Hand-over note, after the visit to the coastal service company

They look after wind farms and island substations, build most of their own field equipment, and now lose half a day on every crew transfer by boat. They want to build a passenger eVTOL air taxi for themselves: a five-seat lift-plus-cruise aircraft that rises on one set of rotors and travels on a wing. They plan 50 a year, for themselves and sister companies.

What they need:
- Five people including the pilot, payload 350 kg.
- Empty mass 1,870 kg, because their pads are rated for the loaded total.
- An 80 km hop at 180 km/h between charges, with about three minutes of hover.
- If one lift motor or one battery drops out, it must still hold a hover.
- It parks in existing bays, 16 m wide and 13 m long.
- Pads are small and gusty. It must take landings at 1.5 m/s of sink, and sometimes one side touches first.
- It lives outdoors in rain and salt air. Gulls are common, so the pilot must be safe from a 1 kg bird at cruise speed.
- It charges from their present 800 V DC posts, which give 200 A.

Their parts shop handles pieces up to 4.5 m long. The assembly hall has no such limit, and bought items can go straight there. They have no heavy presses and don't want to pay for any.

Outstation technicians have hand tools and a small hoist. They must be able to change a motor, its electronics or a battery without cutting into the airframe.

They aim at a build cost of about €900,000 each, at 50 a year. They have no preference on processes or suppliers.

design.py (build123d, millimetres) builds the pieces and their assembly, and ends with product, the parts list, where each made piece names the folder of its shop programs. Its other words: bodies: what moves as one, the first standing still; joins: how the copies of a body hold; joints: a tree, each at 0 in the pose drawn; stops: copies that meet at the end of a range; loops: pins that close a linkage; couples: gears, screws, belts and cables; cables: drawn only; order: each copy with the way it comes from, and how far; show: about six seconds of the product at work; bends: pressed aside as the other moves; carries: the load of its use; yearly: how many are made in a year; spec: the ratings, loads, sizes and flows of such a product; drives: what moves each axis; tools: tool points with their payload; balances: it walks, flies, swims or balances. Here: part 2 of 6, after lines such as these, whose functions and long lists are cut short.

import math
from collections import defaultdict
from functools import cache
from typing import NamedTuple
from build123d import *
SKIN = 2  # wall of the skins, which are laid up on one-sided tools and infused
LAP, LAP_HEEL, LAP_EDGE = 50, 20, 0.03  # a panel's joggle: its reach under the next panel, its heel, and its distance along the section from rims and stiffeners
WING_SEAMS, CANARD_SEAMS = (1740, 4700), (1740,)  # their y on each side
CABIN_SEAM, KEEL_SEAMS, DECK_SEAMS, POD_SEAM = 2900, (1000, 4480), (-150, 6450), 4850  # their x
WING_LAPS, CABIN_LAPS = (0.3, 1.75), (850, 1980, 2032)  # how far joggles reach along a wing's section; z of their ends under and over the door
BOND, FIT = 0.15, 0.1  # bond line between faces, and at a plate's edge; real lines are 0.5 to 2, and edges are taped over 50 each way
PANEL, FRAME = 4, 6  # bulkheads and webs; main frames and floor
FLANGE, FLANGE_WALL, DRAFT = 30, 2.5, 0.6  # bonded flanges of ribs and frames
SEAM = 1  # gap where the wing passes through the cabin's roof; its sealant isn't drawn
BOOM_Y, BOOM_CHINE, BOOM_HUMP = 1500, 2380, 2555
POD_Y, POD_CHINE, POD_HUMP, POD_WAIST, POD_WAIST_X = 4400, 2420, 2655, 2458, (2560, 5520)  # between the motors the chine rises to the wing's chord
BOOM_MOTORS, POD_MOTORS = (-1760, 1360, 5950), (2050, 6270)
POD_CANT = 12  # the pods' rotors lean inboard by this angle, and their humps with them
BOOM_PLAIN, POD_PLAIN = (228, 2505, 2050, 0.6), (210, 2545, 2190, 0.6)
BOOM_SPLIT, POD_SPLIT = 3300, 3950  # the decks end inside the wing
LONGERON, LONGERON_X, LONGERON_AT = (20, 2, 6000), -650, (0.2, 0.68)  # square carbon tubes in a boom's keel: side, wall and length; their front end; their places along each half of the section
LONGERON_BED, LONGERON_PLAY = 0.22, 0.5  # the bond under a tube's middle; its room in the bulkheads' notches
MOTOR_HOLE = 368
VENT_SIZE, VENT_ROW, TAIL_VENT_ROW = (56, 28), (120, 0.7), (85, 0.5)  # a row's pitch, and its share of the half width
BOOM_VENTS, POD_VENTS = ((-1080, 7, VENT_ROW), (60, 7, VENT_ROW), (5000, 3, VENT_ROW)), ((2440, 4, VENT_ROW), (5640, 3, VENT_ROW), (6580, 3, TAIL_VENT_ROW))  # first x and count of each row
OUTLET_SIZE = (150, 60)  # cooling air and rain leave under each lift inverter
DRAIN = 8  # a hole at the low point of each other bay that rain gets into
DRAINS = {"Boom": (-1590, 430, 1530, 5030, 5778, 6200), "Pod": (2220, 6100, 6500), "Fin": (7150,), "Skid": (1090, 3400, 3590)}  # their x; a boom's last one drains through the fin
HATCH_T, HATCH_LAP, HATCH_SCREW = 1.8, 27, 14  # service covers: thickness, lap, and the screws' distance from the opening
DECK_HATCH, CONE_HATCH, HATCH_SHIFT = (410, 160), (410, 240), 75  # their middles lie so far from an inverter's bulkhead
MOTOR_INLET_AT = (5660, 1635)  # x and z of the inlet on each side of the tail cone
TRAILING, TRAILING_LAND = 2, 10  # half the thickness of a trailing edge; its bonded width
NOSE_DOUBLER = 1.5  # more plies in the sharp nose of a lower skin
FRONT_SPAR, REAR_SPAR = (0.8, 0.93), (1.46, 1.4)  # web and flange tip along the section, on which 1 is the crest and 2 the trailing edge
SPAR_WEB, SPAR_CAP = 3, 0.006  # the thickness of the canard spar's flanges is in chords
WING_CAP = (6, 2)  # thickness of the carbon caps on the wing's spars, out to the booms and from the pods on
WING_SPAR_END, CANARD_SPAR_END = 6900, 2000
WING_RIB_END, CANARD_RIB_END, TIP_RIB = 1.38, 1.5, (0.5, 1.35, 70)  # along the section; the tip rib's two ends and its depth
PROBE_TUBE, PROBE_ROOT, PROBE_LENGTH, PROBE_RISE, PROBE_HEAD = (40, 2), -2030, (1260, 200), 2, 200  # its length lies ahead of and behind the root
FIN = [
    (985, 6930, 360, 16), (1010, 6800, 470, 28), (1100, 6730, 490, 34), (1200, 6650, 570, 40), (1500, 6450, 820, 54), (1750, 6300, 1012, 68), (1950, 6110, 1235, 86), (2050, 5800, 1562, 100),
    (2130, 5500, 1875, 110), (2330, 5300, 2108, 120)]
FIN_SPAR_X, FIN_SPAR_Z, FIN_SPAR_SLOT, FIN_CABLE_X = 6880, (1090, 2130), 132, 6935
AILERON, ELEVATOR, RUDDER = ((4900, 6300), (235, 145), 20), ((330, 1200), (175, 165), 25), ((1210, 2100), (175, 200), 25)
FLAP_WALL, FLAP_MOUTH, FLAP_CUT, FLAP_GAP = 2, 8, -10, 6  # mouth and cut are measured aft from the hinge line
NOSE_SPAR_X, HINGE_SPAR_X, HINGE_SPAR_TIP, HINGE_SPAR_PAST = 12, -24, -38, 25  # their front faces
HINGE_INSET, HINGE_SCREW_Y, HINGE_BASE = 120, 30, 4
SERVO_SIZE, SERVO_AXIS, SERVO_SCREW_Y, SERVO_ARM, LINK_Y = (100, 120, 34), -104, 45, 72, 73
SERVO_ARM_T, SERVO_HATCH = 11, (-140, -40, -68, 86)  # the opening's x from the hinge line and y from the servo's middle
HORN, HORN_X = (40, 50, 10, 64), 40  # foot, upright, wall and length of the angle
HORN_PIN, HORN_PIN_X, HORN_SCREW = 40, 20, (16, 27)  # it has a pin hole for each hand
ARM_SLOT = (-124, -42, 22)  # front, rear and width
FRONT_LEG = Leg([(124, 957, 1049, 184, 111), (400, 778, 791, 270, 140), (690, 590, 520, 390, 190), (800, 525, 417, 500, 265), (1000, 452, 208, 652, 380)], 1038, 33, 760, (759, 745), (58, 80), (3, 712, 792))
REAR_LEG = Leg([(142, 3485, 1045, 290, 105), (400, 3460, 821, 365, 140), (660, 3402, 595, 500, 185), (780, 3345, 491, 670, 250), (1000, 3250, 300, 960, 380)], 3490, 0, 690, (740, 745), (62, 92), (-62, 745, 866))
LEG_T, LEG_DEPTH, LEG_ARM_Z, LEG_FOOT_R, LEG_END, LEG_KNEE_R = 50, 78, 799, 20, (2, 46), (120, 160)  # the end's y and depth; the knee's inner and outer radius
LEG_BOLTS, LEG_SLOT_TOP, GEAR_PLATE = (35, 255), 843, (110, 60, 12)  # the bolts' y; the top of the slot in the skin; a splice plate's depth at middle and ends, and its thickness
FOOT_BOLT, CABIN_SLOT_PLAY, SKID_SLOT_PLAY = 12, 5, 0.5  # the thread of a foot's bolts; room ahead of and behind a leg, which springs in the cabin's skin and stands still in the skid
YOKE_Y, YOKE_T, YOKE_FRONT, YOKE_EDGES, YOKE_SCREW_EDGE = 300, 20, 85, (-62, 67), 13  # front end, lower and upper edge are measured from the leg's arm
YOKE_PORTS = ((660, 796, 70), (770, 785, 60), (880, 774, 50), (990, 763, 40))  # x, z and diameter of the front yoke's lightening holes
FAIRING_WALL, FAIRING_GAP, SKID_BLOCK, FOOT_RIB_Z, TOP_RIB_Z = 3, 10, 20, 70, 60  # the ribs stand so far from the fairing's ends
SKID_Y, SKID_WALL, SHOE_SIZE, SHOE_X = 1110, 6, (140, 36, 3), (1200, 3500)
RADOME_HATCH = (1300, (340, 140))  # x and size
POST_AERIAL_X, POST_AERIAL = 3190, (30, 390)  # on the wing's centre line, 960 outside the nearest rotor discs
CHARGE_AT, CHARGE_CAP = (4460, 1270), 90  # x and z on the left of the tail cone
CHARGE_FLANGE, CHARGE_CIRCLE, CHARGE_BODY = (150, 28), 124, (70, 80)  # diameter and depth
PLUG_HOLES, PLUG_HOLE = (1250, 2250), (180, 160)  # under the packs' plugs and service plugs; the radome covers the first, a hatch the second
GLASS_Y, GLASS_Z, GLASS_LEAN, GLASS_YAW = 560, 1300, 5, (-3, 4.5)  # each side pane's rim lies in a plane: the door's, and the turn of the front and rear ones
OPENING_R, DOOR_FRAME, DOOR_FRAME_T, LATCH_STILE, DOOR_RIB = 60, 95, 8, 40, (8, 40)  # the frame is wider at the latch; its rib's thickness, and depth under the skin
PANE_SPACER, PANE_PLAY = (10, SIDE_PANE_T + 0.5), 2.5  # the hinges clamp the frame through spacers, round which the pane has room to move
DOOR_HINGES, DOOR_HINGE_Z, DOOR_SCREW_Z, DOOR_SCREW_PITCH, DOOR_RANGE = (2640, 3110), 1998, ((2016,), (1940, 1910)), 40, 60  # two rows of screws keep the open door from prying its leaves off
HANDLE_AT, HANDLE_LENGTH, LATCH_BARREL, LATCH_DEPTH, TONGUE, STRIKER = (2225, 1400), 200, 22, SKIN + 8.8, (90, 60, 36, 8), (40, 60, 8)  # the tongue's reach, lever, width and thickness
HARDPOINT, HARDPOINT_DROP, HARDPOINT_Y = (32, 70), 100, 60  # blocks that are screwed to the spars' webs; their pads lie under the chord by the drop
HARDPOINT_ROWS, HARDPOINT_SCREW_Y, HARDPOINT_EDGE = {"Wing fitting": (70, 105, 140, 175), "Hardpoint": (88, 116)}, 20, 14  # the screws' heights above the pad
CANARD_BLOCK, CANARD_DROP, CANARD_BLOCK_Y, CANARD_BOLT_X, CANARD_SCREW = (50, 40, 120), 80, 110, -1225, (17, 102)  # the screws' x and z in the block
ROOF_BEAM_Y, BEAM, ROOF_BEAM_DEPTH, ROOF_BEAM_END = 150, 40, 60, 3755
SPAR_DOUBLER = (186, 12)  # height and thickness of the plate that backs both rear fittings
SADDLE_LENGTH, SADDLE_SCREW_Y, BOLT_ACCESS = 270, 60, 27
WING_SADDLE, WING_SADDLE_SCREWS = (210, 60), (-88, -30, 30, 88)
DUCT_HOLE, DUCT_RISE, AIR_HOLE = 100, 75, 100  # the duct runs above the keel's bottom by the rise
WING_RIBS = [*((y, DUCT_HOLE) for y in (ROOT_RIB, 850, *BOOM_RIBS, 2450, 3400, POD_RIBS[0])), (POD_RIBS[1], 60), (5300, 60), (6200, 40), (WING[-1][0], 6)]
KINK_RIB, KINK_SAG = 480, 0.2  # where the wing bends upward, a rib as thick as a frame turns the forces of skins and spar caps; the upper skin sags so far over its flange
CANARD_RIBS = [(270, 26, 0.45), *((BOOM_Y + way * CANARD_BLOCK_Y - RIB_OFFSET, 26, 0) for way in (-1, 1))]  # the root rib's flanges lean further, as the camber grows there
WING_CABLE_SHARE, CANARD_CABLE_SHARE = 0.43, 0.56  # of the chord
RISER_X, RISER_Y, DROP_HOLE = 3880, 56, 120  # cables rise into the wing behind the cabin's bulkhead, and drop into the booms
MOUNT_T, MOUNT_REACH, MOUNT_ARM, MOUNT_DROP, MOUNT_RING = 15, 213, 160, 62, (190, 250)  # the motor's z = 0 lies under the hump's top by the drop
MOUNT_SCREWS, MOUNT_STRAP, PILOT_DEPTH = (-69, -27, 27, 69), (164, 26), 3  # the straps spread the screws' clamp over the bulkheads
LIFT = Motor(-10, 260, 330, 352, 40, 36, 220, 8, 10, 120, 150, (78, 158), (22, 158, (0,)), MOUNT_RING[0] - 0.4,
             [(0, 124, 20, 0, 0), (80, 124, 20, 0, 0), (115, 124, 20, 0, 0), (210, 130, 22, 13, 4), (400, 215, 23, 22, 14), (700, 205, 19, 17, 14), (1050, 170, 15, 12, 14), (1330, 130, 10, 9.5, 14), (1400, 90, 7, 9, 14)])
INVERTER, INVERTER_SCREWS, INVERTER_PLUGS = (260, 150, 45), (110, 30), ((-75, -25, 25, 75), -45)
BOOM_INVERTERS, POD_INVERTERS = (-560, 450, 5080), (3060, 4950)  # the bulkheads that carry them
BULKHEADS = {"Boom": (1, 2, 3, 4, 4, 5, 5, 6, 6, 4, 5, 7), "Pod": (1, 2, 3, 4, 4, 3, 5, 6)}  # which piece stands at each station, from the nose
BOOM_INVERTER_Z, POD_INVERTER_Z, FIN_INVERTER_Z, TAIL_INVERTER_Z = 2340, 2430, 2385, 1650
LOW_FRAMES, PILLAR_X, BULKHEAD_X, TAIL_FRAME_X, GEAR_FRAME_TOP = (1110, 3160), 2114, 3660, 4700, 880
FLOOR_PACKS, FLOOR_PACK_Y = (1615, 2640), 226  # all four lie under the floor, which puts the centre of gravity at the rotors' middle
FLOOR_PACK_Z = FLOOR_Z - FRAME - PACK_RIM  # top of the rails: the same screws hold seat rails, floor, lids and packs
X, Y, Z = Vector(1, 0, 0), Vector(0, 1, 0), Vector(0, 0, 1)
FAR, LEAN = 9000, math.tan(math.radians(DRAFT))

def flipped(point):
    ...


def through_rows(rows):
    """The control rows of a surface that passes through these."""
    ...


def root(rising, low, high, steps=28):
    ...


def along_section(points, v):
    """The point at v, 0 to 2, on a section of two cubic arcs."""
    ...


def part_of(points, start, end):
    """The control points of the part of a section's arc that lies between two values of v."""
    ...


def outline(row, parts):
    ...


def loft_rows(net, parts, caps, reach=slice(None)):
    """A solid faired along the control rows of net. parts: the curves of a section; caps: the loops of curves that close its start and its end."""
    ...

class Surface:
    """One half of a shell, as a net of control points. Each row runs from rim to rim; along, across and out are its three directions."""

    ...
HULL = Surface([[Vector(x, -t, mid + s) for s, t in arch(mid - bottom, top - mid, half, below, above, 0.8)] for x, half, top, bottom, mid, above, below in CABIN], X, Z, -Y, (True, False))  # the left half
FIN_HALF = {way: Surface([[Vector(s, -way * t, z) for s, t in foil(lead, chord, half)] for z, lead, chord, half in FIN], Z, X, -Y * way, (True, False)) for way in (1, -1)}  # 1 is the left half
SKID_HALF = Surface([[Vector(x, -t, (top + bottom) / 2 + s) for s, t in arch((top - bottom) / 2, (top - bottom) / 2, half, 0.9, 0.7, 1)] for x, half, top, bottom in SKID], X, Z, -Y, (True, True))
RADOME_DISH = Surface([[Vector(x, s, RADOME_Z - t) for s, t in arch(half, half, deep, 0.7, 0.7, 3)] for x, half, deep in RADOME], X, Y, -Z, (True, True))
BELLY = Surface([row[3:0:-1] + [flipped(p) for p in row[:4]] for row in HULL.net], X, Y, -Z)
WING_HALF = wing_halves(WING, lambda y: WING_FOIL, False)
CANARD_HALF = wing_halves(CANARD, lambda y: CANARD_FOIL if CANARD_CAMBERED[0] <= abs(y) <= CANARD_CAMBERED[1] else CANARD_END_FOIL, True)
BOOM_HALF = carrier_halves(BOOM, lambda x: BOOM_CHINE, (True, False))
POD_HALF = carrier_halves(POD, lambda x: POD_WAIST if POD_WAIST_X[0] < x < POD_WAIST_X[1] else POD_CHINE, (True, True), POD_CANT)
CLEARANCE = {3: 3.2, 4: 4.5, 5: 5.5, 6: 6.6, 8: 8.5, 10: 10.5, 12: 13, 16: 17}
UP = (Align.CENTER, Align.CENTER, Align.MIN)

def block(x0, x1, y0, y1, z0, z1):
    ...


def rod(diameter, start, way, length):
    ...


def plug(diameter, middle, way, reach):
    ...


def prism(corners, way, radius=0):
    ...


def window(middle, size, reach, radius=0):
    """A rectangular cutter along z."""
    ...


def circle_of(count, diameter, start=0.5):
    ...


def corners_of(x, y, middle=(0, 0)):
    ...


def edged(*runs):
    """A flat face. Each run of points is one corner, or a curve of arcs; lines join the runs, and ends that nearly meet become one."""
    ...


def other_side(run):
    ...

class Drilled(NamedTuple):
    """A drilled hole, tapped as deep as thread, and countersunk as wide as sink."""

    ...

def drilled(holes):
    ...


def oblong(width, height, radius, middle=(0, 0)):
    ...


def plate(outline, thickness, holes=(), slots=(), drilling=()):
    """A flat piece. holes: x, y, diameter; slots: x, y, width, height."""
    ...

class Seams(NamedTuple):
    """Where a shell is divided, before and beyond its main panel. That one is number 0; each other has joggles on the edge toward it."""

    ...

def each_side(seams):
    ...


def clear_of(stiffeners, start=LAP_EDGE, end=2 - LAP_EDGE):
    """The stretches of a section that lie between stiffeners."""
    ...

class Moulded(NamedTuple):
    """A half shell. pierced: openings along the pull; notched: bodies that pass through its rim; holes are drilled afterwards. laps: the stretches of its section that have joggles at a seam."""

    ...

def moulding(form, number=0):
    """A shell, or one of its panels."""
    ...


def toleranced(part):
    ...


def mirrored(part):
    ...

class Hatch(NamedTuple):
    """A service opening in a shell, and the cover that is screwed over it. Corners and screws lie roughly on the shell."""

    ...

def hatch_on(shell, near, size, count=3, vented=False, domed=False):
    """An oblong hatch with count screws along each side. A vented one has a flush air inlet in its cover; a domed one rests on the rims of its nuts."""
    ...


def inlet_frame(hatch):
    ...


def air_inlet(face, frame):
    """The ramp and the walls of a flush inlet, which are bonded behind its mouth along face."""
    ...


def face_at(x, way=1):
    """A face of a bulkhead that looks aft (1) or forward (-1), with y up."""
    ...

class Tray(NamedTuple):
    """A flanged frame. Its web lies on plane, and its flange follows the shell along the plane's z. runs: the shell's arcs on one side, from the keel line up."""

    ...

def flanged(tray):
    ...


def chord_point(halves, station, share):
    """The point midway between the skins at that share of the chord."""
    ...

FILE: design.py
class Bay:
    """A control surface's place in a trailing edge. Its frame has y on the hinge line and x aft; the linkage lies on the -z side."""

    def __init__(self, halves, stations, chords, travel):
        edges = [chord_point(halves, station, 1) for station in stations]
        ends = [(halves[1].under(edge - X * chord) + halves[-1].under(edge - X * chord)) / 2 for edge, chord in zip(edges, chords)]
        way = (ends[1] - ends[0]).normalized()
        normal = (edges[0] - ends[0]).cross(way).normalized()
        self.halves, self.travel, self.length = halves, travel, (ends[1] - ends[0]).length
        self.frame = Plane(ends[0], x_dir=way.cross(normal), z_dir=normal)
        a, b = (self.frame.to_local_coords(edge) for edge in edges)
        self.chords = [a.X + (b.X - a.X) * (y - a.Y) / (b.Y - a.Y) for y in (0, self.length)]
        self.halfs = [(halves[1].height(self.frame, FLAP_MOUTH, y) - halves[-1].height(self.frame, FLAP_MOUTH, y)) / 2 for y in (0, self.length)]
        self.middle, self.hinges = self.length / 2, (HINGE_INSET, self.length - HINGE_INSET)

    def wedge(self, wall=0):
        """The flap's surface, or the one a wall further in. Its ends lean in by one degree."""
        net = []
        for y, way, chord, half in zip((0, self.length), (1, -1), self.chords, self.halfs):
            tip = chord - (wall and (wall + 1 - TRAILING) * (chord - FLAP_MOUTH) / (half - TRAILING))
            rim, nose = (Vector(x, y + way * (wall + (x - FLAP_MOUTH) * math.tan(math.radians(1))), 0) for x in (FLAP_MOUTH, tip))
            low, high = Z * (1 if wall else TRAILING), Z * (half - wall)
            net.append([rim - high, nose - low, nose + low, rim + high])
        return Surface(net, Y, Z, X, (True, True))

    def skin(self, x, y, wall=0):
        """The point of the flap's -z face at x and y."""
        rim, nose = (a + (b - a) * (y / self.length) for a, b in zip(*(row[:2] for row in self.wedge(wall).net)))
        return Vector(x, y, rim.Z + (nose.Z - rim.Z) * (x - rim.X) / (nose.X - rim.X))

    def cut(self, x0, x1, y0, y1, z, reach):
        pull = self.halves[1].out
        return prism([self.frame.from_local_coords((x, y, z)) - pull * reach for x, y in ((x0, y0), (x1, y0), (x1, y1), (x0, y1))], pull * (2 * reach))

    def cut_out(self):
        return self.cut(FLAP_CUT, max(self.chords) + 30, -FLAP_GAP, self.length + FLAP_GAP, 0, 70)

    def arm_slot(self):
        front, rear, width = ARM_SLOT
        y = self.middle + LINK_Y - SERVO_ARM_T / 2
        return self.cut(front, rear, y - width / 2, y + width / 2, self.halves[-1].height(self.frame, (front + rear) / 2, y), 22)

    def hatch(self):
        """Under the servo. Its arm passes through the cover."""
        front, rear, near, far = SERVO_HATCH
        level = self.halves[-1].height(self.frame, (front + rear) / 2, self.middle)
        corners = lambda wide, long: [self.frame.from_local_coords((x, self.middle + y, level)) for x, y in ((front - wide, near - long), (rear + wide, near - long), (rear + wide, far + long), (front - wide, far + long))]
        return Hatch(self.halves[-1], corners(0, 0), corners(HATCH_SCREW, HATCH_LAP), corners(-20, HATCH_SCREW), [self.arm_slot()])

    def socket(self, ahead=0):
        """Where the servo's lead leaves its front face."""
        return self.frame.from_local_coords((HINGE_SPAR_X - SERVO_SIZE[0] - ahead, self.middle, 0))

    def horn_place(self):
        x, y = HORN_X, self.middle + LINK_Y
        aft, along = (self.skin(x + 1, y - 30) - self.skin(x, y - 30)), (self.skin(x, y) - self.skin(x, y - 60))
        normal = aft.cross(along).normalized()
        return Plane(self.skin(x, y + normal.Y * HORN_PIN) - normal * FIT, x_dir=aft, z_dir=normal)

    def horn_seats(self):
        """For each of the horn's screws: the face under its head, and that of its anchor nut in the flap."""
        horn = self.horn_place()
        for way in (-1, 1):
            spot = Plane(horn.location * Pos(way * HORN_SCREW[0], -HORN_SCREW[1]))
            wall = spot.from_local_coords((0, 0, FLAP_WALL))
            yield Plane(spot.offset(-HORN[2]).location * Rot(180, 0, 0)), spot.offset((self.skin(wall.X, wall.Y, FLAP_WALL) - spot.origin).dot(spot.z_dir) + FIT)

    def pins(self):
        """The pushrod's ends: on the servo's arm and on the horn."""
        horn, axis = self.horn_place().from_local_coords((-HORN_PIN_X, 0, -HORN_PIN)), Vector(SERVO_AXIS, self.middle + LINK_Y, 0)
        arm = lambda turn: axis + Vector(math.sin(turn), 0, -math.cos(turn)) * SERVO_ARM
        return arm(root(lambda turn: -SERVO_AXIS - (horn - arm(turn)).length, -0.5, 1.2)), horn


BAYS = {"Aileron": Bay(WING_HALF, *AILERON), "Elevator": Bay(CANARD_HALF, *ELEVATOR), "Rudder": Bay(FIN_HALF, *RUDDER)}


def both_sides(cutters):
    return [shape for cutter in cutters for shape in (cutter, cutter.mirror(Plane.XZ))]


def flap_form(kind):
    bay = BAYS[kind]
    return Moulded(bay.wedge(), holes=[Drilled(head.origin - head.z_dir * HORN[2], -head.z_dir, CLEARANCE[4], FLAP_WALL + 1) for head, _ in bay.horn_seats()], inner=bay.wedge(FLAP_WALL))


@cache
def make_flap(kind, side=1):
    return moulding(flap_form(kind)) if side > 0 else mirrored(make_flap(kind))


@cache
def make_servo_hatch(kind, side=1):
    return moulding(BAYS[kind].hatch().form()) if side > 0 else mirrored(make_servo_hatch(kind))


def hinge_holes(bay):
    return [(y + way * HINGE_SCREW_Y, 0, CLEARANCE[4]) for y in bay.hinges for way in (-1, 1)]


@cache
def make_nose_spar(kind):
    bay, inset = BAYS[kind], FLAP_WALL + 0.5
    (a, low), (b, high) = ((y, -bay.skin(NOSE_SPAR_X + PANEL, y, FLAP_WALL).Z - 0.03) for y in (inset, bay.length - inset))
    return plate(Face(Wire.make_polygon([(a, -low), (b, -high), (b, high), (a, low)])), PANEL, hinge_holes(bay))


def hinge_spar_form(kind):
    """A channel that opens forward, in the bay's frame."""
    bay, count = BAYS[kind], 12
    stations = [-HINGE_SPAR_PAST + (bay.length + 2 * HINGE_SPAR_PAST) * k / count for k in range(count + 1)]
    edge = lambda way, x, y, wall: Vector(x, y, bay.halves[way].inset(SKIN).height(bay.frame, x, y) - way * (FIT + wall))
    outer, inner = (Surface(through_rows([[edge(way, x, y, wall) for way, x in ((-1, HINGE_SPAR_TIP), (-1, web), (1, web), (1, HINGE_SPAR_TIP))] for y in stations]), Y, Z, X)
                    for web, wall in ((HINGE_SPAR_X + PANEL, 0), (HINGE_SPAR_X, FLANGE_WALL)))
    holes = hinge_holes(bay) + [(bay.middle + way * SERVO_SCREW_Y, 0, CLEARANCE[5]) for way in (-1, 1)]
    return Moulded(outer, [plug(d, Vector(HINGE_SPAR_X, y, z), X, 2 * PANEL) for y, z, d in holes], inner=inner)


@cache
def make_hinge_spar(kind, side=1):
    return moulding(hinge_spar_form(kind)) if side > 0 else mirrored(make_hinge_spar(kind))


HORN_HOLES = [Drilled((way * HORN_PIN_X, 0, HORN_PIN), Y, 6, HORN[2], HORN[2]) for way in (-1, 1)] + [
    Drilled((way * HORN_SCREW[0], HORN_SCREW[1], 0), Z, CLEARANCE[4], HORN[2]) for way in (-1, 1)]


@cache
def make_horn():
    foot, upright, wall, length = HORN
    with BuildPart() as horn:
        with BuildSketch(Plane.YZ):
            Polygon((0, 0), (foot, 0), (foot, wall), (wall, wall), (wall, upright), (0, upright), align=None)
        extrude(amount=length / 2, both=True)
        add(drilled(HORN_HOLES), mode=Mode.SUBTRACT)
    return horn.part


# ================================================================ wing and canard
def pad_z(halves, y, drop=HARDPOINT_DROP):
    return round(halves[1].section(y)[0].Z) - drop


CANARD_PADS = [Vector(CANARD_BOLT_X, BOOM_Y + way * CANARD_BLOCK_Y, pad_z(CANARD_HALF, BOOM_Y, CANARD_DROP)) for way in (-1, 1)]
PROBE_AXIS = Plane((PROBE_ROOT, 0, CANARD_HALF[1].section(0)[0].Z), x_dir=Y, z_dir=(-math.cos(math.radians(PROBE_RISE)), 0, math.sin(math.radians(PROBE_RISE))))


def wing_duct(y):
    return chord_point(WING_HALF, y, WING_CABLE_SHARE if y < WING_SPAR_END else 0.3)


def canard_duct(y):
    return chord_point(CANARD_HALF, y, CANARD_CABLE_SHARE)


def skin_form(halves, way, pierced, bay, notched=()):
    """The lower skin lets hardpoints and cables through, and has the servos' hatches."""
    holes = []
    if way < 0:
        pierced = pierced + both_sides([bay.hatch().cutter(reach=18)])
        holes = both_holes(bay.hatch().shell_holes())
    seams, spars = (WING_SEAMS, (FRONT_SPAR, REAR_SPAR)) if halves is WING_HALF else (CANARD_SEAMS, (FRONT_SPAR,))
    return Moulded(halves[way], pierced, both_sides([bay.cut_out()]) + list(notched), holes, seams=each_side(seams), laps=clear_of(spars, *WING_LAPS))


def both_holes(holes):
    return [each for hole in holes for each in (hole, hole._replace(at=flipped(hole.at), along=flipped(hole.along)))]


def wing_skin_form(way):
    skin = WING_HALF[way]
    if way > 0:
        return skin_form(WING_HALF, way, [plug(13, skin.under(X * POST_AERIAL_X), Z, 10)], BAYS["Aileron"])
    windows = [window(Z * (skin.under(lug.pad.origin) - lug.pad.origin).Z, (HARDPOINT[0] + 2, HARDPOINT[1] + 2), 18).moved(lug.pad.location) for lug in WING_LUGS]
    ducts = [plug(d, skin.under(spot), Z, 18) for spot, d in ((Vector(RISER_X, RISER_Y), DUCT_HOLE), (wing_duct(BOOM_Y), DROP_HOLE), (wing_duct(POD_Y), DUCT_HOLE))]
    return skin_form(WING_HALF, way, both_sides(windows + ducts), BAYS["Aileron"])


def probe_seat(start, length):
    return rod(PROBE_TUBE[0] + 2 * FIT, PROBE_AXIS.from_local_coords((0, 0, start)), PROBE_AXIS.z_dir, length)


def canard_skin_form(way):
    skin = CANARD_HALF[way]
    if way > 0:
        pierced = [plug(BOLT_ACCESS, skin.under(pad), Z, 12) for pad in CANARD_PADS]
    else:
        pierced = [window(skin.under(pad), (CANARD_BLOCK[0] + 2, CANARD_BLOCK[1] + 2), 8) for pad in CANARD_PADS] + [plug(50, skin.under(canard_duct(BOOM_Y)), Z, 8)]
    inner = [[point + X * NOSE_DOUBLER * (way < 0 and k < 2 and abs(point.Y) > CANARD_SEAMS[0]) for k, point in enumerate(row)] for row in skin.inset(SKIN).net]  # the doubler is wider in the swept tips
    return skin_form(CANARD_HALF, way, both_sides(pierced), BAYS["Elevator"], [probe_seat(-90, 150)])._replace(inner=Surface(inner, skin.along, skin.across, skin.out, skin.closed))


@cache
def make_wing_skin(way, number=0):
    return moulding(wing_skin_form(way), number) if number >= 0 else mirrored(make_wing_skin(way, -number))


@cache
def make_canard_skin(way, number=0):
    return moulding(canard_skin_form(way), number) if number >= 0 else mirrored(make_canard_skin(way, -number))


def cap_thickness(y):
    thick, thin = WING_CAP
    return thick + (thin - thick) * min(max((abs(y) - BOOM_Y) / (POD_Y - BOOM_Y), 0), 1)


@cache
def spar_surfaces(upper, lower, web, tip):
    """Outside and inside of a channel spar whose flanges follow the skins. In the wing a cap lies between each flange and its skin."""
    way, nets = math.copysign(1, tip - web), ([], [])
    for low, high in zip(lower.inset(SKIN + BOND).net, upper.inset(SKIN + BOND).net):
        under = cap_thickness(high[0].Y) + BOND
        depths = (under, under + FLANGE_WALL) if upper is WING_HALF[1] else (0, max(SPAR_CAP * (high[-1] - high[0]).length, 2))
        for net, cap, back in zip(nets, depths, (0, SPAR_WEB)):
            below, above = [p + Z * cap for p in part_of(low, tip, web)], [p - Z * cap for p in part_of(high, web, tip)]
            foot, head = below[3] + X * (way * back), above[0] + X * (way * back)
            net.append([*below[:3], foot, (foot * 2 + head) / 3, (foot + head * 2) / 3, head, *above[1:]])
    return [Surface(net, Y, Z, -X * way) for net in nets]


def spar_point(surface, y):
    return sum(surface.section(y)[4:6], Vector()) / 2


class Lug(NamedTuple):
    """A block on the outer face of a spar's web, screwed through it to a backing plate. The x of its pad looks away from the web; back is the x of the web's inner face."""

    piece: str
    spar: tuple
    pad: Plane
    back: float


def lug_screws(piece):
    return [(way * HARDPOINT_SCREW_Y, z) for z in HARDPOINT_ROWS[piece] for way in (-1, 1)]


def spar_lug(piece, spar, y, z):
    outer, inner = spar_surfaces(WING_HALF[1], WING_HALF[-1], *spar)
    (depth, width), rows = HARDPOINT, HARDPOINT_ROWS[piece]
    away = (spar_point(outer, y + width / 2) - spar_point(outer, y - width / 2)).cross(Z).normalized() * outer.out.X
    middle = y - away.Y * depth / 2
    web = lambda face: [face.under(Vector(0, middle + k * width / 2, z + high)).dot(away) for k in (-1, 0, 1) for high in (rows[0] - HARDPOINT_EDGE, rows[-1] + HARDPOINT_EDGE)]
    centre = max(web(outer)) + FIT / 4 + depth / 2
    return Lug(piece, spar, Plane(((centre - y * away.Y) / away.X, y, z), x_dir=away, z_dir=Z), min(web(inner)) - FIT / 4 - centre)


SPARS = {"front": FRONT_SPAR, "rear": REAR_SPAR}
CABIN_LUGS = [spar_lug("Wing fitting", spar, ROOF_BEAM_Y, pad_z(WING_HALF, 0)) for spar in SPARS.values()]  # a front one pulls 11 kN in hover; at 5.7 g its eight screws bear on the web with 260 MPa
SADDLE_LUGS = {f"{kind} {end} saddle": [spar_lug("Hardpoint", spar, y + way * HARDPOINT_Y, pad_z(WING_HALF, y)) for way in (-1, 1)]
               for kind, y in (("Boom", BOOM_Y), ("Pod", POD_Y)) for end, spar in SPARS.items()}
WING_LUGS = sum(SADDLE_LUGS.values(), CABIN_LUGS)
SPAR_DUCT = spar_point(spar_surfaces(WING_HALF[1], WING_HALF[-1], *REAR_SPAR)[0], RISER_Y)


def wing_spar_form(which):
    outer, inner = spar_surfaces(WING_HALF[1], WING_HALF[-1], *which)
    pierced = both_sides([plug(24, spar_point(outer, BAYS["Aileron"].socket(20).Y), X, 12), plug(DUCT_HOLE, SPAR_DUCT, X, 12)]) if which == REAR_SPAR else ()
    holes = [Drilled(lug.pad.from_local_coords((-HARDPOINT[0] / 2, *spot)), -lug.pad.x_dir, CLEARANCE[10], SPAR_WEB + 1) for lug in WING_LUGS if lug.spar == which for spot in lug_screws(lug.piece)]
    return Moulded(outer, pierced, holes=both_holes(holes), inner=inner, span=(-WING_SPAR_END, WING_SPAR_END), seams=each_side(WING_SEAMS), laps=clear_of((), 1 + LAP_EDGE))


def canard_spar_form():
    outer, inner = spar_surfaces(CANARD_HALF[1], CANARD_HALF[-1], *FRONT_SPAR)
    at = PROBE_AXIS.from_local_coords((0, 0, PROBE_ROOT - spar_point(outer, 0).X))
    return Moulded(outer, [plug(PROBE_TUBE[0] + 3 * FIT, at, X, 16)], inner=inner, span=(-CANARD_SPAR_END, CANARD_SPAR_END))


@cache
def make_wing_spar(which, number=0):
    return moulding(wing_spar_form(which), number) if number >= 0 else mirrored(make_wing_spar(which, -number))


@cache
def make_spar_cap(which, way):
    """A pack of pultruded carbon rods, which runs unbroken from tip to tip and carries the wing's bending. Its rods end one by one; they are drawn as one body"""
    skin, parts = WING_HALF[way].inset(SKIN + BOND), [[0, 1, 2, 3], [3, 7], [4, 5, 6, 7], [0, 4]]
    net = [[point - Z * (way * depth) for depth in (0, cap_thickness(row[0].Y)) for point in part_of(row, *which)] for row in skin.net]
    with BuildPart() as cap:
        add(loft_rows(net, parts, [[parts], [parts]], skin.reach(-WING_SPAR_END, WING_SPAR_END)))
    return toleranced(cap.part)


@cache
def make_canard_spar():
    return moulding(canard_spar_form())

class Rib:
    """A tray whose web stands at y and whose flanges run inboard along skins and spars. Its frame has z outboard along them, and its origin in the cable hole."""

    def __init__(self, halves, spars, end, duct, y, hole, further=0, web=FLANGE_WALL, sag=0):
        self.halves, self.spars, self.end, self.y, self.hole, self.web, self.sag = halves, spars, end, y, hole, web, sag
        self.depth = FLANGE if spars else TIP_RIB[2]
        tips, web = (self.edge(1, at) + self.edge(-1, at) for at in (y - self.depth, y))
        run = sum((b - a for a, b in zip(tips, web)), Vector()) / len(web)
        taper = (tips[4] - web[4] - tips[4 + len(web) // 2] + web[4 + len(web) // 2]).Z
        self.frame, self.lean = Plane(duct(y), x_dir=run.cross(Z), z_dir=run), max(run.length * LEAN - taper / 2, 0) + further

    def edge(self, way, y):
        """Along one skin from front to rear, stepping in under the spars' caps."""
        row = self.halves[way].inset(SKIN + BOND / 2).section(y)
        ends = [[], []]
        for steps, spar, toward in zip(ends, self.spars, (1, -1)):
            cap = spar_surfaces(self.halves[1], self.halves[-1], *spar)[1].section(y)
            steps += [cap[k] + Vector(toward, 0, -way) * BOND for k in ((6, 9) if way > 0 else (3, 0))][::toward]
        return (ends[0] or part_of(row, TIP_RIB[0], 1)[:3]) + part_of(row, 1, self.end) + ends[1]

    def loop(self, y, wall=0):
        """Over the top and back along the bottom. Where the wing tapers too little for draft, the flanges lean in toward the web."""
        points, lean = [], self.lean * (1 + (y - self.y) / self.depth)
        for way in (1, -1):
            edge = [p - Z * (self.sag * (way > 0)) for p in self.edge(way, y)]
            points += [p + Vector((k == 0) - (k == len(edge) - 1), 0, -way) * (wall + lean) for k, p in enumerate(edge)][::way]
        return points

    def body(self, wall=0):
        """The outside, or the hollow that lies a wall further in."""
        net = [[self.frame.to_local_coords(p) for p in self.loop(y, wall)] for y in (self.y - self.depth, self.y - (self.web if wall else 0))]
        top = ([[0, 1], [1, 2], [2, 3, 4, 5]] if self.spars else [[0, 1, 2, 3], [3, 4, 5, 6]]) + [[5, 6], [6, 7]] * (len(self.spars) == 2)
        last = len(net[0]) - 1
        parts = top + [[last - k for k in part] for part in top] + [[last // 2, last // 2 + 1], [last, 0]]
        return loft_rows(net, parts, [[parts], [parts]])

    def pin(self):
        return plug(self.hole, Vector(), Z, 45)

    def holes(self):
        """For the screws of a canard's hardpoint."""
        spots = [Vector(pad.X + way * CANARD_SCREW[0], self.y, pad.Z + CANARD_SCREW[1]) for pad in CANARD_PADS for way in (-1, 1) if self.halves is CANARD_HALF and abs(pad.Y - self.y) < CANARD_BLOCK[1]]
        return [Drilled(self.frame.to_local_coords(spot), self.frame.to_local_coords(self.frame.origin - Y), CLEARANCE[6], FLANGE_WALL + 1) for spot in spots]


RIBS = {"Wing": [Rib(WING_HALF, (FRONT_SPAR, REAR_SPAR) if y < WING_SPAR_END else (), WING_RIB_END if y < WING_SPAR_END else TIP_RIB[1], wing_duct, y, hole) for y, hole in WING_RIBS],
        "Canard": [Rib(CANARD_HALF, (FRONT_SPAR,), CANARD_RIB_END, canard_duct, *rib) for rib in CANARD_RIBS]}
RIBS["Wing"].append(Rib(WING_HALF, (FRONT_SPAR, REAR_SPAR), WING_RIB_END, wing_duct, KINK_RIB, DUCT_HOLE, web=FRAME, sag=KINK_SAG))


@cache
def make_rib(kind, number, side):
    if side < 0:
        return mirrored(make_rib(kind, number, 1))
    rib = RIBS[kind][number - 1]
    with BuildPart() as tray:
        add(rib.body())
        add([rib.body(FLANGE_WALL), rib.pin(), *drilled(rib.holes())], mode=Mode.SUBTRACT)
    return tray.part


def bar(length, width, height, holes=()):
    """Sawn bar along x from 0, with its top at z = 0."""
    with BuildPart() as sawn:
        Box(length, width, height, align=(Align.MIN, Align.CENTER, Align.MAX))
        if holes:
            add(drilled(holes), mode=Mode.SUBTRACT)
    return sawn.part


CANARD_BLOCK_HOLES = [Drilled((0, 0, CANARD_BLOCK[2]), -Z, CLEARANCE[16], CANARD_BLOCK[2])] + [
    Drilled((way * CANARD_SCREW[0], -CANARD_BLOCK[1] / 2, CANARD_SCREW[1]), Y, 6, 23, 18) for way in (-1, 1)]
SADDLE_HOLES = [Drilled((SADDLE_LENGTH / 2 + way * CANARD_BLOCK_Y, 0, 0), -Z, 16, BEAM, BEAM) for way in (-1, 1)] + [
    Drilled((SADDLE_LENGTH / 2 + way * SADDLE_SCREW_Y, BEAM / 2, -BEAM / 2), -Y, 10, BEAM, BEAM) for way in (-1, 1)]


def hardpoint_height(piece):
    return HARDPOINT_ROWS[piece][-1] + HARDPOINT_EDGE


def hardpoint_holes(piece):
    return [Drilled((0, 0, 0), Z, 16, 44, 35)] + [Drilled((-HARDPOINT[0] / 2, *spot), X, 10, HARDPOINT[0], HARDPOINT[0]) for spot in lug_screws(piece)]


@cache
def make_hardpoint(piece):
    with BuildPart() as hardpoint:
        Box(*HARDPOINT, hardpoint_height(piece), align=UP)
        add(drilled(hardpoint_holes(piece)), mode=Mode.SUBTRACT)
    return hardpoint.part


@cache
def make_backing_plate(piece):
    low, *_, high = HARDPOINT_ROWS[piece]
    return plate(oblong(HARDPOINT[1], high - low + 2 * HARDPOINT_EDGE, 8, (0, (low + high) / 2)), PANEL, [(*spot, CLEARANCE[10]) for spot in lug_screws(piece)])


@cache
def make_spar_doubler():
    """It lies in the rear spar, and carries the shear between the two fittings past the cable holes. Its y = 0 is level with their pads."""
    (height, thickness), middle = SPAR_DOUBLER, SPAR_DUCT.Z - CABIN_LUGS[1].pad.origin.Z
    holes = [(ROOF_BEAM_Y + y, z, CLEARANCE[10]) for y, z in lug_screws("Wing fitting")] + [(RISER_Y, middle, DUCT_HOLE)]
    return plate(oblong(2 * ROOF_BEAM_Y + HARDPOINT[1], height, 8, (0, middle)), thickness, [(side * y, z, d) for y, z, d in holes for side in (-1, 1)])


@cache
def make_canard_hardpoint():
    with BuildPart() as hardpoint:
        Box(*CANARD_BLOCK, align=UP)
        add(drilled(CANARD_BLOCK_HOLES), mode=Mode.SUBTRACT)
    return hardpoint.part


def saddle_x(which):
    return sum(lug.pad.origin.X for lug in SADDLE_LUGS[which]) / 2


def wing_saddle_holes(which):
    """Its two bolts are staggered by the spar's sweep."""
    (length, width), face = WING_SADDLE, 1 if "front" in which else -1
    return [Drilled((length / 2 + way * HARDPOINT_Y, saddle_x(which) - lug.pad.origin.X, 0), -Z, CLEARANCE[16], BEAM) for way, lug in zip((-1, 1), SADDLE_LUGS[which])] + [
        Drilled((length / 2 + y, face * width / 2, -BEAM / 2), Y * -face, 10, 41, 34) for y in WING_SADDLE_SCREWS]


@cache
def make_wing_saddle(which):
    return bar(*WING_SADDLE, BEAM, wing_saddle_holes(which))


@cache
def make_saddle():
    return bar(SADDLE_LENGTH, BEAM, BEAM, SADDLE_HOLES)


@cache
def make_probe_tube():
    with BuildPart() as tube:
        with BuildSketch():
            Circle(PROBE_TUBE[0] / 2)
            Circle(PROBE_TUBE[0] / 2 - PROBE_TUBE[1], mode=Mode.SUBTRACT)
        extrude(amount=sum(PROBE_LENGTH))
    return tube.part


# ================================================================ booms, pods and fins
class Station(NamedTuple):
    """A bulkhead: the x of its front face, and on which face (-1 front, 1 rear) it carries a motor mount, an inverter or a saddle."""

    x: float
    mount: int = 0
    inverter: int = 0
    saddle: int = 0
    top: float = 0  # of the saddle
    piece: str = "Saddle"
    web: float = PANEL

    def saddle_screws(self):
        return [(y, self.top - BEAM / 2) for y in (WING_SADDLE_SCREWS if self.piece in SADDLE_LUGS else (-SADDLE_SCREW_Y, SADDLE_SCREW_Y))]


FIN_STATION = Station(FIN_SPAR_X, inverter=-1, web=FRAME)  # the fin's spar carries the pusher's inverter


class Carrier(NamedTuple):
    """A boom or a pod, built about y = 0."""

    halves: dict
    y: float
    hump: float
    cant: float
    motors: tuple
    split: float
    vents: tuple
    inverter_z: float
    stations: list

    def duct(self, x):
        return self.halves[-1].under(Vector(x, 0, 0)) + Z * DUCT_RISE

    def motor(self, x, side):
        """A lift motor's frame."""
        return Pos(x, 0, self.hump) * Rot(side * self.cant, 0, 0) * Pos(0, 0, -MOUNT_DROP)

    def hatch_x(self, station):
        return station.x + station.web / 2 + station.inverter * HATCH_SHIFT

    def hatch(self, station):
        """In the deck, over an inverter and its screws."""
        return hatch_on(self.halves[1], X * self.hatch_x(station), DECK_HATCH, vented=station is FIN_STATION, domed=station is FIN_STATION)

    def inverters(self):
        return [station for station in self.stations if station.inverter] + [FIN_STATION] * (self.halves is BOOM_HALF)

    def inverter_height(self, station):
        return FIN_INVERTER_Z if station is FIN_STATION else self.inverter_z

    def mount_screws(self, side):
        """Their y and z."""
        return [(round(spot.Y, 3), round(spot.Z, 3)) for spot in ((self.motor(0, side) * Pos(0, y, LIFT.foot - MOUNT_T / 2)).position for y in MOUNT_SCREWS)]


def stations(kind, motors, inverters, *more):
    found = [Station(x + way * (MOUNT_REACH + PANEL / 2) - PANEL / 2, mount=-way) for x in motors for way in (-1, 1)]
    found += [Station(x, inverter=int(math.copysign(1, motor - x))) for x, motor in zip(inverters, motors)]
    found += [Station(saddle_x(piece) + way * (WING_SADDLE[1] + PANEL) / 2 - PANEL / 2, saddle=-way, top=SADDLE_LUGS[piece][0].pad.origin.Z, piece=piece)
              for piece, way in zip((f"{kind} {end} saddle" for end in SPARS), (-1, 1))]
    return sorted([*found, *more])


CANARD_STATION = Station(CANARD_BOLT_X - BEAM / 2 - PANEL, saddle=1, top=CANARD_PADS[0].Z)
BOOM_CARRIER = Carrier(BOOM_HALF, BOOM_Y, BOOM_HUMP, 0, BOOM_MOTORS, BOOM_SPLIT, BOOM_VENTS, BOOM_INVERTER_Z, stations("Boom", BOOM_MOTORS, BOOM_INVERTERS, CANARD_STATION))
POD_CARRIER = Carrier(POD_HALF, POD_Y, POD_HUMP, POD_CANT, POD_MOTORS, POD_SPLIT, POD_VENTS, POD_INVERTER_Z, stations("Pod", POD_MOTORS, POD_INVERTERS))
CARRIERS = {"Boom": BOOM_CARRIER, "Pod": POD_CARRIER}
DECK_HATCHES = {"Boom hatch": (BOOM_CARRIER, BOOM_CARRIER.inverters()[1]), "Tail hatch": (BOOM_CARRIER, FIN_STATION), "Pod hatch": (POD_CARRIER, POD_CARRIER.inverters()[0])}


def deck_hatch_form(which):
    carrier, station = DECK_HATCHES[which]
    return carrier.hatch(station).form()


@cache
def make_deck_hatch(which):
    return moulding(deck_hatch_form(which))


def passing(halves, way, y):
    """The half of a wing that passes through the right-hand carrier at y, with its bond line. The bond closes the carrier's section, and carries its bending."""
    return halves[way].inset(-BOND).moved(Pos(0, -y, 0)).solid(-300, 300, skirt=120)


KEEL_PANELS = {"Boom": Seams(KEEL_SEAMS[:1], KEEL_SEAMS[1:]), "Pod": Seams(beyond=(POD_SEAM,))}
DECK_PANELS = {("Boom", -1): Seams(before=DECK_SEAMS[:1]), ("Boom", 1): Seams(beyond=DECK_SEAMS[1:]), ("Pod", -1): Seams(), ("Pod", 1): Seams()}
LONGERON_PLACES = [*LONGERON_AT, *(2 - v for v in LONGERON_AT[::-1])]


def longeron_frame(v):
    """Its z runs aft along the tube's middle, and its x looks into the boom."""
    row = BOOM_HALF[-1].inset(SKIN).section(0)
    inward = X.cross(along_section(row, v + 0.001) - along_section(row, v - 0.001)).normalized()
    return Plane(along_section(row, v) + X * LONGERON_X + inward * (LONGERON[0] / 2 + LONGERON_BED), x_dir=inward, z_dir=X)


LONGERONS = [longeron_frame(v) for v in LONGERON_PLACES]


@cache
def make_longeron():
    """Four of them carry a boom's bending past its seams and under the wing."""
    side, wall, length = LONGERON
    with BuildPart() as tube:
        with BuildSketch():
            Rectangle(side, side)
            Rectangle(side - 2 * wall, side - 2 * wall, mode=Mode.SUBTRACT)
        extrude(amount=length)
    return tube.part


def keel_form(kind):
    carrier, keel = CARRIERS[kind], CARRIERS[kind].halves[-1]
    outlets = [window(keel.under(Vector(station.x + station.inverter * 130, 0, 0)), OUTLET_SIZE[::-1], 26, 28) for station in carrier.stations if station.inverter]
    outlets += [plug(BOLT_ACCESS, keel.under(lug.pad.origin - Y * carrier.y), Z, 16) for end in SPARS for lug in SADDLE_LUGS[f"{kind} {end} saddle"]]  # to the wing's bolts; they drain the keel too
    outlets += [plug(DRAIN, keel.under(X * x), Z, 12) for x in DRAINS[kind]]
    notched = [passing(WING_HALF, -1, carrier.y)]
    if kind == "Boom":
        outlets += [window(keel.under(Vector(FIN_SPAR_X + FRAME / 2, 0, 0)), (FRAME + 2 * BOND, FIN_SPAR_SLOT), 30), plug(24, keel.under(Vector(FIN_CABLE_X, 0, 0)), Z, 12)]
        reliefs = [window(chord_point(CANARD_HALF, carrier.y + way * BOOM_PLAIN[0], 1) - Y * carrier.y, (20, 24), 4) for way in (-1, 1)]  # at the notch's sharp end
        notched += [passing(CANARD_HALF, -1, carrier.y) + reliefs]
    laps = clear_of([(v - LAP_EDGE / 2, v + LAP_EDGE / 2) for v in LONGERON_PLACES if kind == "Boom"])
    holes = tail_skin_holes(kind, keel) if kind == "Boom" else ()
    return Moulded(keel.halved(), outlets, notched, holes, inner=keel.inset(SKIN).halved(), seams=KEEL_PANELS[kind], laps=[(2 * start, 2 * end) for start, end in laps])


def deck_form(kind, end):
    """end: -1 for the deck ahead of the wing, 1 for the one behind it."""
    carrier, deck = CARRIERS[kind], CARRIERS[kind].halves[1]
    here = lambda x: (x - carrier.split) * end > 0
    pierced = [rod(MOTOR_HOLE, (x, 0, carrier.hump + 50), -Z, 170) for x in carrier.motors if here(x)]
    vents = [(first + k * pitch, way * share) for first, count, (pitch, share) in carrier.vents if here(first) for k in range(count) for way in (-1, 1)]
    pierced += [window(deck.under(Vector(x, share * deck.section(x)[0].Y, 0)), VENT_SIZE, 34, 12) for x, share in vents]
    notched = [passing(WING_HALF, 1, carrier.y)]
    if kind == "Boom" and end < 0:
        notched += [passing(CANARD_HALF, 1, carrier.y)]
    hatches = [carrier.hatch(station) for station in carrier.inverters() if here(station.x)]
    holes = [hole for hatch in hatches for hole in hatch.shell_holes()] + (tail_skin_holes(kind, deck) if kind == "Boom" and end > 0 else [])
    return Moulded(deck, pierced + [hatch.cutter() for hatch in hatches], notched, holes, span=(-FAR, carrier.split) if end < 0 else (carrier.split, FAR),
                   seams=DECK_PANELS[kind, end], laps=clear_of(()))


@cache
def make_keel(kind, side, number=0):
    return moulding(keel_form(kind), number) if side > 0 else mirrored(make_keel(kind, 1, number))


@cache
def make_deck(kind, end, side, number=0):
    return moulding(deck_form(kind, end), number) if side > 0 else mirrored(make_deck(kind, end, 1, number))


def carrier_outline(halves, plane, thickness):
    return edged(halves[1].inset(SKIN).fit(plane, thickness), halves[-1].inset(SKIN).fit(plane, thickness)[::-1])


def bulkhead_plane(carrier, station):
    way = station.mount or (-station.saddle if station.piece in SADDLE_LUGS else 1 if station.x < carrier.split else -1)
    return face_at(station.x + PANEL * (way < 0), way)


def bulkhead_tray(kind, number):
    """It serves on both sides: it has the outline of the inboard half, and holes for either lean of the mount."""
    carrier = CARRIERS[kind]
    station, (deck, keel) = carrier.stations[BULKHEADS[kind].index(number)], carrier.halves.values()
    plane, holes = bulkhead_plane(carrier, station), [(0, carrier.duct(station.x).Z, DUCT_HOLE)]
    notches = LONGERONS if kind == "Boom" and 0 < station.x - LONGERON_X < LONGERON[2] else ()
    if station.saddle:
        return Tray(plane, PANEL, [(keel, 1, 2)], station.top - 2, holes + [(*spot, CLEARANCE[10]) for spot in station.saddle_screws()], notches=notches)
    if station.mount:
        holes += [(*spot, CLEARANCE[8]) for spot in sorted({spot for side in (-1, 1) for spot in carrier.mount_screws(side)})]
    if station.inverter:
        holes += [(y, z, CLEARANCE[6]) for y, z in corners_of(*INVERTER_SCREWS, (0, carrier.inverter_z))]
    elif station is not BOOM_CARRIER.stations[-1]:  # this one keeps the pusher's cooling air aft
        holes += [(0, carrier.hump - MOUNT_DROP - 100, AIR_HOLE)]
    return Tray(plane, PANEL, [(keel, 1, 2), (deck, 0, 1)], holes=holes, notches=notches)


@cache
def make_bulkhead(kind, number):
    return flanged(bulkhead_tray(kind, number))


def fin_form(way):
    bay, keel = BAYS["Rudder"], BOOM_HALF[-1].inset(-BOND).solid(5000, FAR, skirt=50)
    drains = [plug(DRAIN, Vector(x, 0, FIN[0][0]), Z, 12) for x in DRAINS["Fin"]]
    return Moulded(FIN_HALF[way], [bay.hatch().cutter(reach=18)] if way < 0 else (), [bay.cut_out(), keel, *drains], bay.hatch().shell_holes() if way < 0 else ())


@cache
def make_fin_half(way):
    return moulding(fin_form(way))


@cache
def make_fin_spar():
    """The boom's last bulkhead, with a blade that reaches down into the fin."""
    plane, (foot, head), count = face_at(FIN_SPAR_X), FIN_SPAR_Z, 20
    fin, keel = FIN_HALF[1].inset(SKIN), BOOM_HALF[-1].inset(SKIN)
    blade = [Vector(max(fin.under(Vector(FIN_SPAR_X + face, 0, z)).Y for face in (0, FRAME)) + FIT, z) for z in (head + (foot - head) * k / count for k in range(count + 1))]
    neck = root(lambda v: keel.crossing(plane, v).X - blade[0].X, 0, 1, 16)
    side = keel.fit(plane, FRAME, 0, neck, 16)
    outline = edged(BOOM_HALF[1].inset(SKIN).fit(plane, FRAME)[::-1], side, blade, other_side(blade), other_side(side))
    return plate(outline, FRAME, [(0, BOOM_CARRIER.duct(FIN_SPAR_X).Z, DUCT_HOLE), *((*spot, CLEARANCE[6]) for spot in corners_of(*INVERTER_SCREWS, (0, FIN_INVERTER_Z)))])


# ================================================================ undercarriage
def leg_plane(leg, offset=0):
    """The raked plane of a leg, offset aft from its middle. Its x is the aircraft's y."""
    rake = math.radians(leg.rake)
    return Plane((leg.x, 0, 0), x_dir=Y, z_dir=(math.cos(rake), 0, math.sin(rake))).offset(offset)


def on_leg(leg, z, y=None):
    """A point of the right leg's middle line, in its plane."""
    (z0, _, y0, *_), _, (z1, _, y1, *_) = leg.fairing[:3]
    return Vector(y0 + (y1 - y0) * (z - z0) / (z1 - z0) if y is None else y, z / math.cos(math.radians(leg.rake)))


def leg_bolts(leg):
    return [on_leg(leg, LEG_ARM_Z, y) for y in LEG_BOLTS]


def foot_bolts(leg):
    return [on_leg(leg, z) for z in leg.foot]


LEGS = {"Front": FRONT_LEG, "Rear": REAR_LEG}


def leg_outline(leg):
    """It tapers with the bending, from the knee down to the foot and from the outer bolt in to the middle."""
    foot, knee, bolt, end = foot_bolts(leg)[0], on_leg(leg, LEG_ARM_Z), leg_bolts(leg)[1], on_leg(leg, LEG_ARM_Z, LEG_END[0])
    down = (foot - knee).normalized()
    out = Z.cross(down)
    offsets = [(foot, out * LEG_FOOT_R), (knee, (out + Y) * (LEG_DEPTH / 2 / (1 + out.Y))), (bolt, Y * (LEG_DEPTH / 2)), (end, Y * (LEG_END[1] / 2))]
    with BuildSketch() as outline:
        with BuildLine():
            Polyline(*(at + half for at, half in offsets), *(at - half for at, half in offsets[::-1]))
            ThreePointArc(*(foot + way * LEG_FOOT_R for way in (-out, down, out)))
        make_face()
        for way, radius in zip((-1, 1), LEG_KNEE_R):
            fillet(outline.vertices().sort_by_distance(knee + offsets[1][1] * way)[0], radius)
    return outline.face()


def leg_depth(leg, run):
    """Its depth so far up its fairing."""
    foot, knee = foot_bolts(leg)[0], on_leg(leg, LEG_ARM_Z)
    return 2 * LEG_FOOT_R + (LEG_DEPTH - 2 * LEG_FOOT_R) * ((on_leg(leg, leg.fairing[0][0]) - foot).length + run) / (knee - foot).length


def leg_holes(leg):
    return [Drilled(spot + Z * LEG_T, -Z, CLEARANCE[screw], LEG_T) for spots, screw in ((leg_bolts(leg), 16), (foot_bolts(leg), FOOT_BOLT)) for spot in spots]


@cache
def make_leg(which):
    return plate(leg_outline(LEGS[which]), LEG_T, drilling=leg_holes(LEGS[which]))


@cache
def make_gear_plate():
    """Two of them splice the left and the right leg, and locate the bow between its yokes."""
    middle, end, thickness = GEAR_PLATE
    edge = [(-YOKE_Y + YOKE_T / 2 + 2 * FIT, end / 2), (-2 * LEG_BOLTS[0], middle / 2)]
    edge += [(-x, y) for x, y in edge[::-1]]
    with BuildSketch() as strip:
        Polygon(*((x, -y) for x, y in edge), *edge[::-1], align=None)
        fillet(strip.vertices(), 10)
    return plate(strip.face(), thickness, [(side * y, 0, CLEARANCE[16]) for y in LEG_BOLTS for side in (-1, 1)])


YOKE_REAR = {"Front": LOW_FRAMES[0], "Rear": BULKHEAD_X}


def by_arm(leg, aft, up):
    """The x and z of a place so far behind and above the leg's arm, square to its plane and in it."""
    point = leg_plane(leg, aft).from_local_coords((0, on_leg(leg, LEG_ARM_Z).Y + up))
    return Vector(point.X, point.Z)


def yoke_ends(which):
    """The lower and the upper corner of its front end, and of its rear end."""
    leg = LEGS[which]
    return [by_arm(leg, -YOKE_FRONT, up) for up in (leg.yoke[0], YOKE_EDGES[1])], [Vector(YOKE_REAR[which], z) for z in leg.yoke[1:]]


def yoke_blank(which):
    """It spans two frames, so that it takes the leg's twist as well as its lift."""
    leg, (front, rear), half = LEGS[which], yoke_ends(which), (LEG_T / 2 + FIT, LEG_DEPTH / 2 + FIT)
    corners = [front[0], by_arm(leg, -LEG_T / 2, YOKE_EDGES[0]), *rear, by_arm(leg, LEG_T, YOKE_EDGES[1]), front[1]]
    eye = Wire.make_polygon([by_arm(leg, a * half[0], b * half[1]) for a, b in ((-1, -1), (1, -1), (1, 1), (-1, 1))])  # its faces are crowned, so that the leg rocks on them
    return plate(Face(Wire.make_polygon(corners), [eye]), YOKE_T, YOKE_PORTS if which == "Front" else ())


def yoke_holes(which):
    holes = []
    for (low, high), way in zip(yoke_ends(which), (1, -1)):
        up = (high - low).normalized()
        holes += [Drilled(spot + Z * (YOKE_T / 2), up.cross(Z) * way, 10, 39, 32) for spot in (low + up * YOKE_SCREW_EDGE, (low + high) / 2, high - up * YOKE_SCREW_EDGE)]
    return holes


@cache
def make_yoke(which):
    blank = yoke_blank(which)
    with BuildPart() as yoke:
        add(blank)
        add(drilled(yoke_holes(which)), mode=Mode.SUBTRACT)
    return yoke.part


def leg_slot(leg, sill, top, y0, y1, play):
    plane, half = leg_plane(leg), LEG_T / 2 + play
    return prism([plane.from_local_coords((y0, on_leg(leg, z).Y, way * half)) for z, way in ((sill[0], -1), (sill[1], 1), (top, 1), (top, -1))], Y * (y1 - y0))


def fairing_frame(leg):
    """Its z runs up the right leg."""
    foot, knee = (leg_plane(leg).from_local_coords(on_leg(leg, leg.fairing[k][0])) for k in (0, 2))
    return Plane(foot, x_dir=(knee - foot).cross(Y), z_dir=knee - foot)


def fairing_net(leg, wall):
    frame, arc = fairing_frame(leg), ((1, 0), (1, 0.55), (0.55, 1))
    ring = [point for a, b in ((1, 0), (0, 1), (-1, 0), (0, -1)) for point in ((a * s - b * t, b * s + a * t) for s, t in arc)]
    return [[frame.to_local_coords(Vector(x + s * (chord / 2 - wall), y + t * (width / 2 - wall), z)) for s, t in ring] for z, x, y, chord, width in leg.fairing]


def fairing_body(leg, wall=0, past=0):
    """The streamlined body round a leg, or one a wall further in, which runs on past the foot by a share of its first step."""
    net = fairing_net(leg, wall)
    net[0] = [p + (p - q) * past for p, q in zip(*net[:2])]
    parts = [[(k + n) % 12 for n in range(4)] for k in range(0, 12, 3)]
    return loft_rows(net, parts, [[parts], [parts]])


def fairing_ribs(leg):
    return {"foot": FOOT_RIB_Z, "top": leg.seam - TOP_RIB_Z}


@cache
def make_fairing_rib(which, end):
    """Two of them carry a fairing on its leg."""
    leg = LEGS[which]
    frame, net, run = fairing_frame(leg), [row + row[:1] for row in fairing_net(leg, FAIRING_WALL)], fairing_ribs(leg)[end]
    out = frame.to_local_coords(frame.origin + Y)
    edges = [Surface([row[k : k + 7] for row in net], Z, X, out * way).fit(Plane.XY.offset(run), FRAME, count=40) for k, way in ((0, 1), (6, -1))]
    return plate(edged(*edges), FRAME, slots=[(0, 0, LEG_T + 2 * BOND, math.ceil(leg_depth(leg, run + FRAME) + BOND))])


def fairing_seat(leg):
    return HULL.inset(-BOND).mirrored().solid(leg.x - 1100, leg.x + 400, skirt=100).moved(fairing_frame(leg).location.inverse())


def fairing_span(leg, part):
    """The fairing springs with the leg; the stub above the seam belongs to the cabin."""
    return block(-900, 900, -900, 900, *((-200, leg.seam) if part == "fairing" else (leg.seam + FAIRING_GAP, 2000)))


@cache
def make_fairing(which, side, part="fairing"):
    if side < 0:
        return mirrored(make_fairing(which, 1, part))
    with BuildPart() as fairing:
        add(fairing_body(LEGS[which]))
        if part == "stub":
            add(fairing_seat(LEGS[which]), mode=Mode.SUBTRACT)
        add(fairing_body(LEGS[which], FAIRING_WALL, 0.01), mode=Mode.SUBTRACT)
        add(fairing_span(LEGS[which], part), mode=Mode.INTERSECT)
    return toleranced(fairing.part)


def skid_form(inner):
    """The half of the right skid that faces the cabin has slots for the legs; the left half of the left skid is the same without."""
    slots = [leg_slot(leg, [leg.foot[1] - 8] * 2, 170, -80, 10, SKID_SLOT_PLAY) for leg in LEGS.values()]
    drains = [plug(DRAIN, SKID_HALF.section(x)[0], Z, 12) for x in DRAINS["Skid"]]
    return Moulded(SKID_HALF, notched=slots * inner + drains, inner=SKID_HALF.inset(SKID_WALL))


@cache
def make_skid_half(inner, side):
    return moulding(skid_form(inner)) if side > 0 else mirrored(make_skid_half(inner, 1))


def skid_block_holes(leg):
    return [Drilled((spot.X - SKID_Y, spot.Y, SKID_BLOCK), -Z, FOOT_BOLT, SKID_BLOCK, SKID_BLOCK) for spot in foot_bolts(leg)]


def skid_block_outline(leg):
    edge = SKID_HALF.inset(SKID_WALL + 0.05).fit(leg_plane(leg, -LEG_T / 2 - SKID_BLOCK), SKID_BLOCK, 0.04, 1.96, 48, passes=2)
    return edged(edge, other_side(edge))


@cache
def make_skid_block(which):
    return plate(skid_block_outline(LEGS[which]), SKID_BLOCK, drilling=skid_block_holes(LEGS[which]))


@cache
def make_shoe():
    with BuildPart() as shoe:
        with BuildSketch():
            SlotOverall(*SHOE_SIZE[:2])
        extrude(amount=SHOE_SIZE[2])
    return shoe.part


# ================================================================ cabin
def opening(corners, radius=OPENING_R):
    """A cutter through the left side, with draft; it has these corners in the glazing's plane."""
    ends = [(y, (-y - GLASS_Y) * LEAN) for y in (-870, -300)]
    faces = [(Face(Wire.make_polygon([(x, y, z) for x, z in shrunk(corners, -grown)])), radius + grown) for y, grown in ends]
    return Solid.make_loft([face.fillet_2d(round_by, face.vertices()).outer_wire() for face, round_by in faces], ruled=True)

def shrunk(corners, by):
    """A polygon of (x, z) with every side moved in."""
    points, moved = [Vector(x, z) for x, z in corners], []
    for a, b, c in zip(points[-1:] + points, points, points[1:] + points[:1]):
        left, right = (b - a).normalized().cross(Z), (c - b).normalized().cross(Z)
        moved.append(tuple(b + (left + right) * (by / (1 + left.dot(right))))[:2])
    return moved


def wing_root():
    upper, lower = (WING_HALF[way].inset(-SEAM).section(0) for way in (1, -1))
    row = upper[:7] + lower[6:0:-1]
    return Solid.extrude(Face(outline([p - Y * 800 for p in row], [[0, 1, 2, 3], [3, 4, 5, 6], [6, 7], [7, 8, 9, 10], [10, 11, 12, 0]])), Y * 820)


def hull_spot(x, z, out=0):
    """The plane that touches the left side, or a skin that lies further out."""
    return (HULL.raised(out) if out else HULL).tangent(Vector(x, 0, z))


def belly_spot(x):
    low, ahead, behind = (HULL.section(x + step)[0] for step in (0, -1, 1))
    return Plane(low, x_dir=behind - ahead, z_dir=Y.cross(behind - ahead))


def hinge_screws(leaf, out):
    """Where a door hinge's screws stand: leaf 0 is on the cabin, leaf 1 on the door."""
    return [hull_spot(x + way * DOOR_SCREW_PITCH / 2, z, out) for x in DOOR_HINGES for z in DOOR_SCREW_Z[leaf] for way in (-1, 1)]


def door_holes(pane=False):
    sizes = (PANE_SPACER[0] + 2 * PANE_PLAY, LATCH_BARREL + 2 * PANE_PLAY - 2) if pane else (CLEARANCE[5], LATCH_BARREL + 0.5)
    spots = [(spot, sizes[0]) for spot in hinge_screws(1, GLASS_OUT)] + [(hull_spot(*HANDLE_AT, GLASS_OUT), sizes[1])]
    return [Drilled(spot.origin, -spot.z_dir, d, GLASS_OUT + DOOR_FRAME_T + 2) for spot, d in spots]


PACKS = [Vector(x, side * FLOOR_PACK_Y, FLOOR_PACK_Z) for x in FLOOR_PACKS for side in (-1, 1)]
CHARGE_SEAT = hull_spot(*CHARGE_AT)
CHARGE_SCREWS = [HULL.tangent(CHARGE_SEAT.from_local_coords(spot)) for spot in circle_of(4, CHARGE_CIRCLE, 0)]
CABIN_HATCHES = {"Cone hatch": hatch_on(HULL, Vector(TAIL_FRAME_X - HATCH_SHIFT, 0, TAIL_INVERTER_Z), CONE_HATCH, vented=True),  # drawn on the left, and mirrored
                 "Belly hatch": hatch_on(BELLY, X * PLUG_HOLES[1], PLUG_HOLE, 2), "Radome hatch": hatch_on(RADOME_DISH, X * RADOME_HATCH[0], RADOME_HATCH[1], domed=True)}


@cache
def make_cabin_hatch(which):
    cover = moulding(CABIN_HATCHES[which].form())
    return mirrored(cover) if which == "Cone hatch" else cover


@cache
def make_air_inlet(which):
    hatch = BOOM_CARRIER.hatch(FIN_STATION) if which == "Boom" else CABIN_HATCHES["Cone hatch"]
    inlet = air_inlet(hatch.shell.inset(FIT - hatch.gap), inlet_frame(hatch))
    return inlet if which == "Boom" else mirrored(inlet)


MOTOR_INLET = hull_spot(*MOTOR_INLET_AT)


@cache
def make_motor_inlet(side):
    return air_inlet(HULL.inset(SKIN + FIT), MOTOR_INLET) if side < 0 else mirrored(make_motor_inlet(-1))
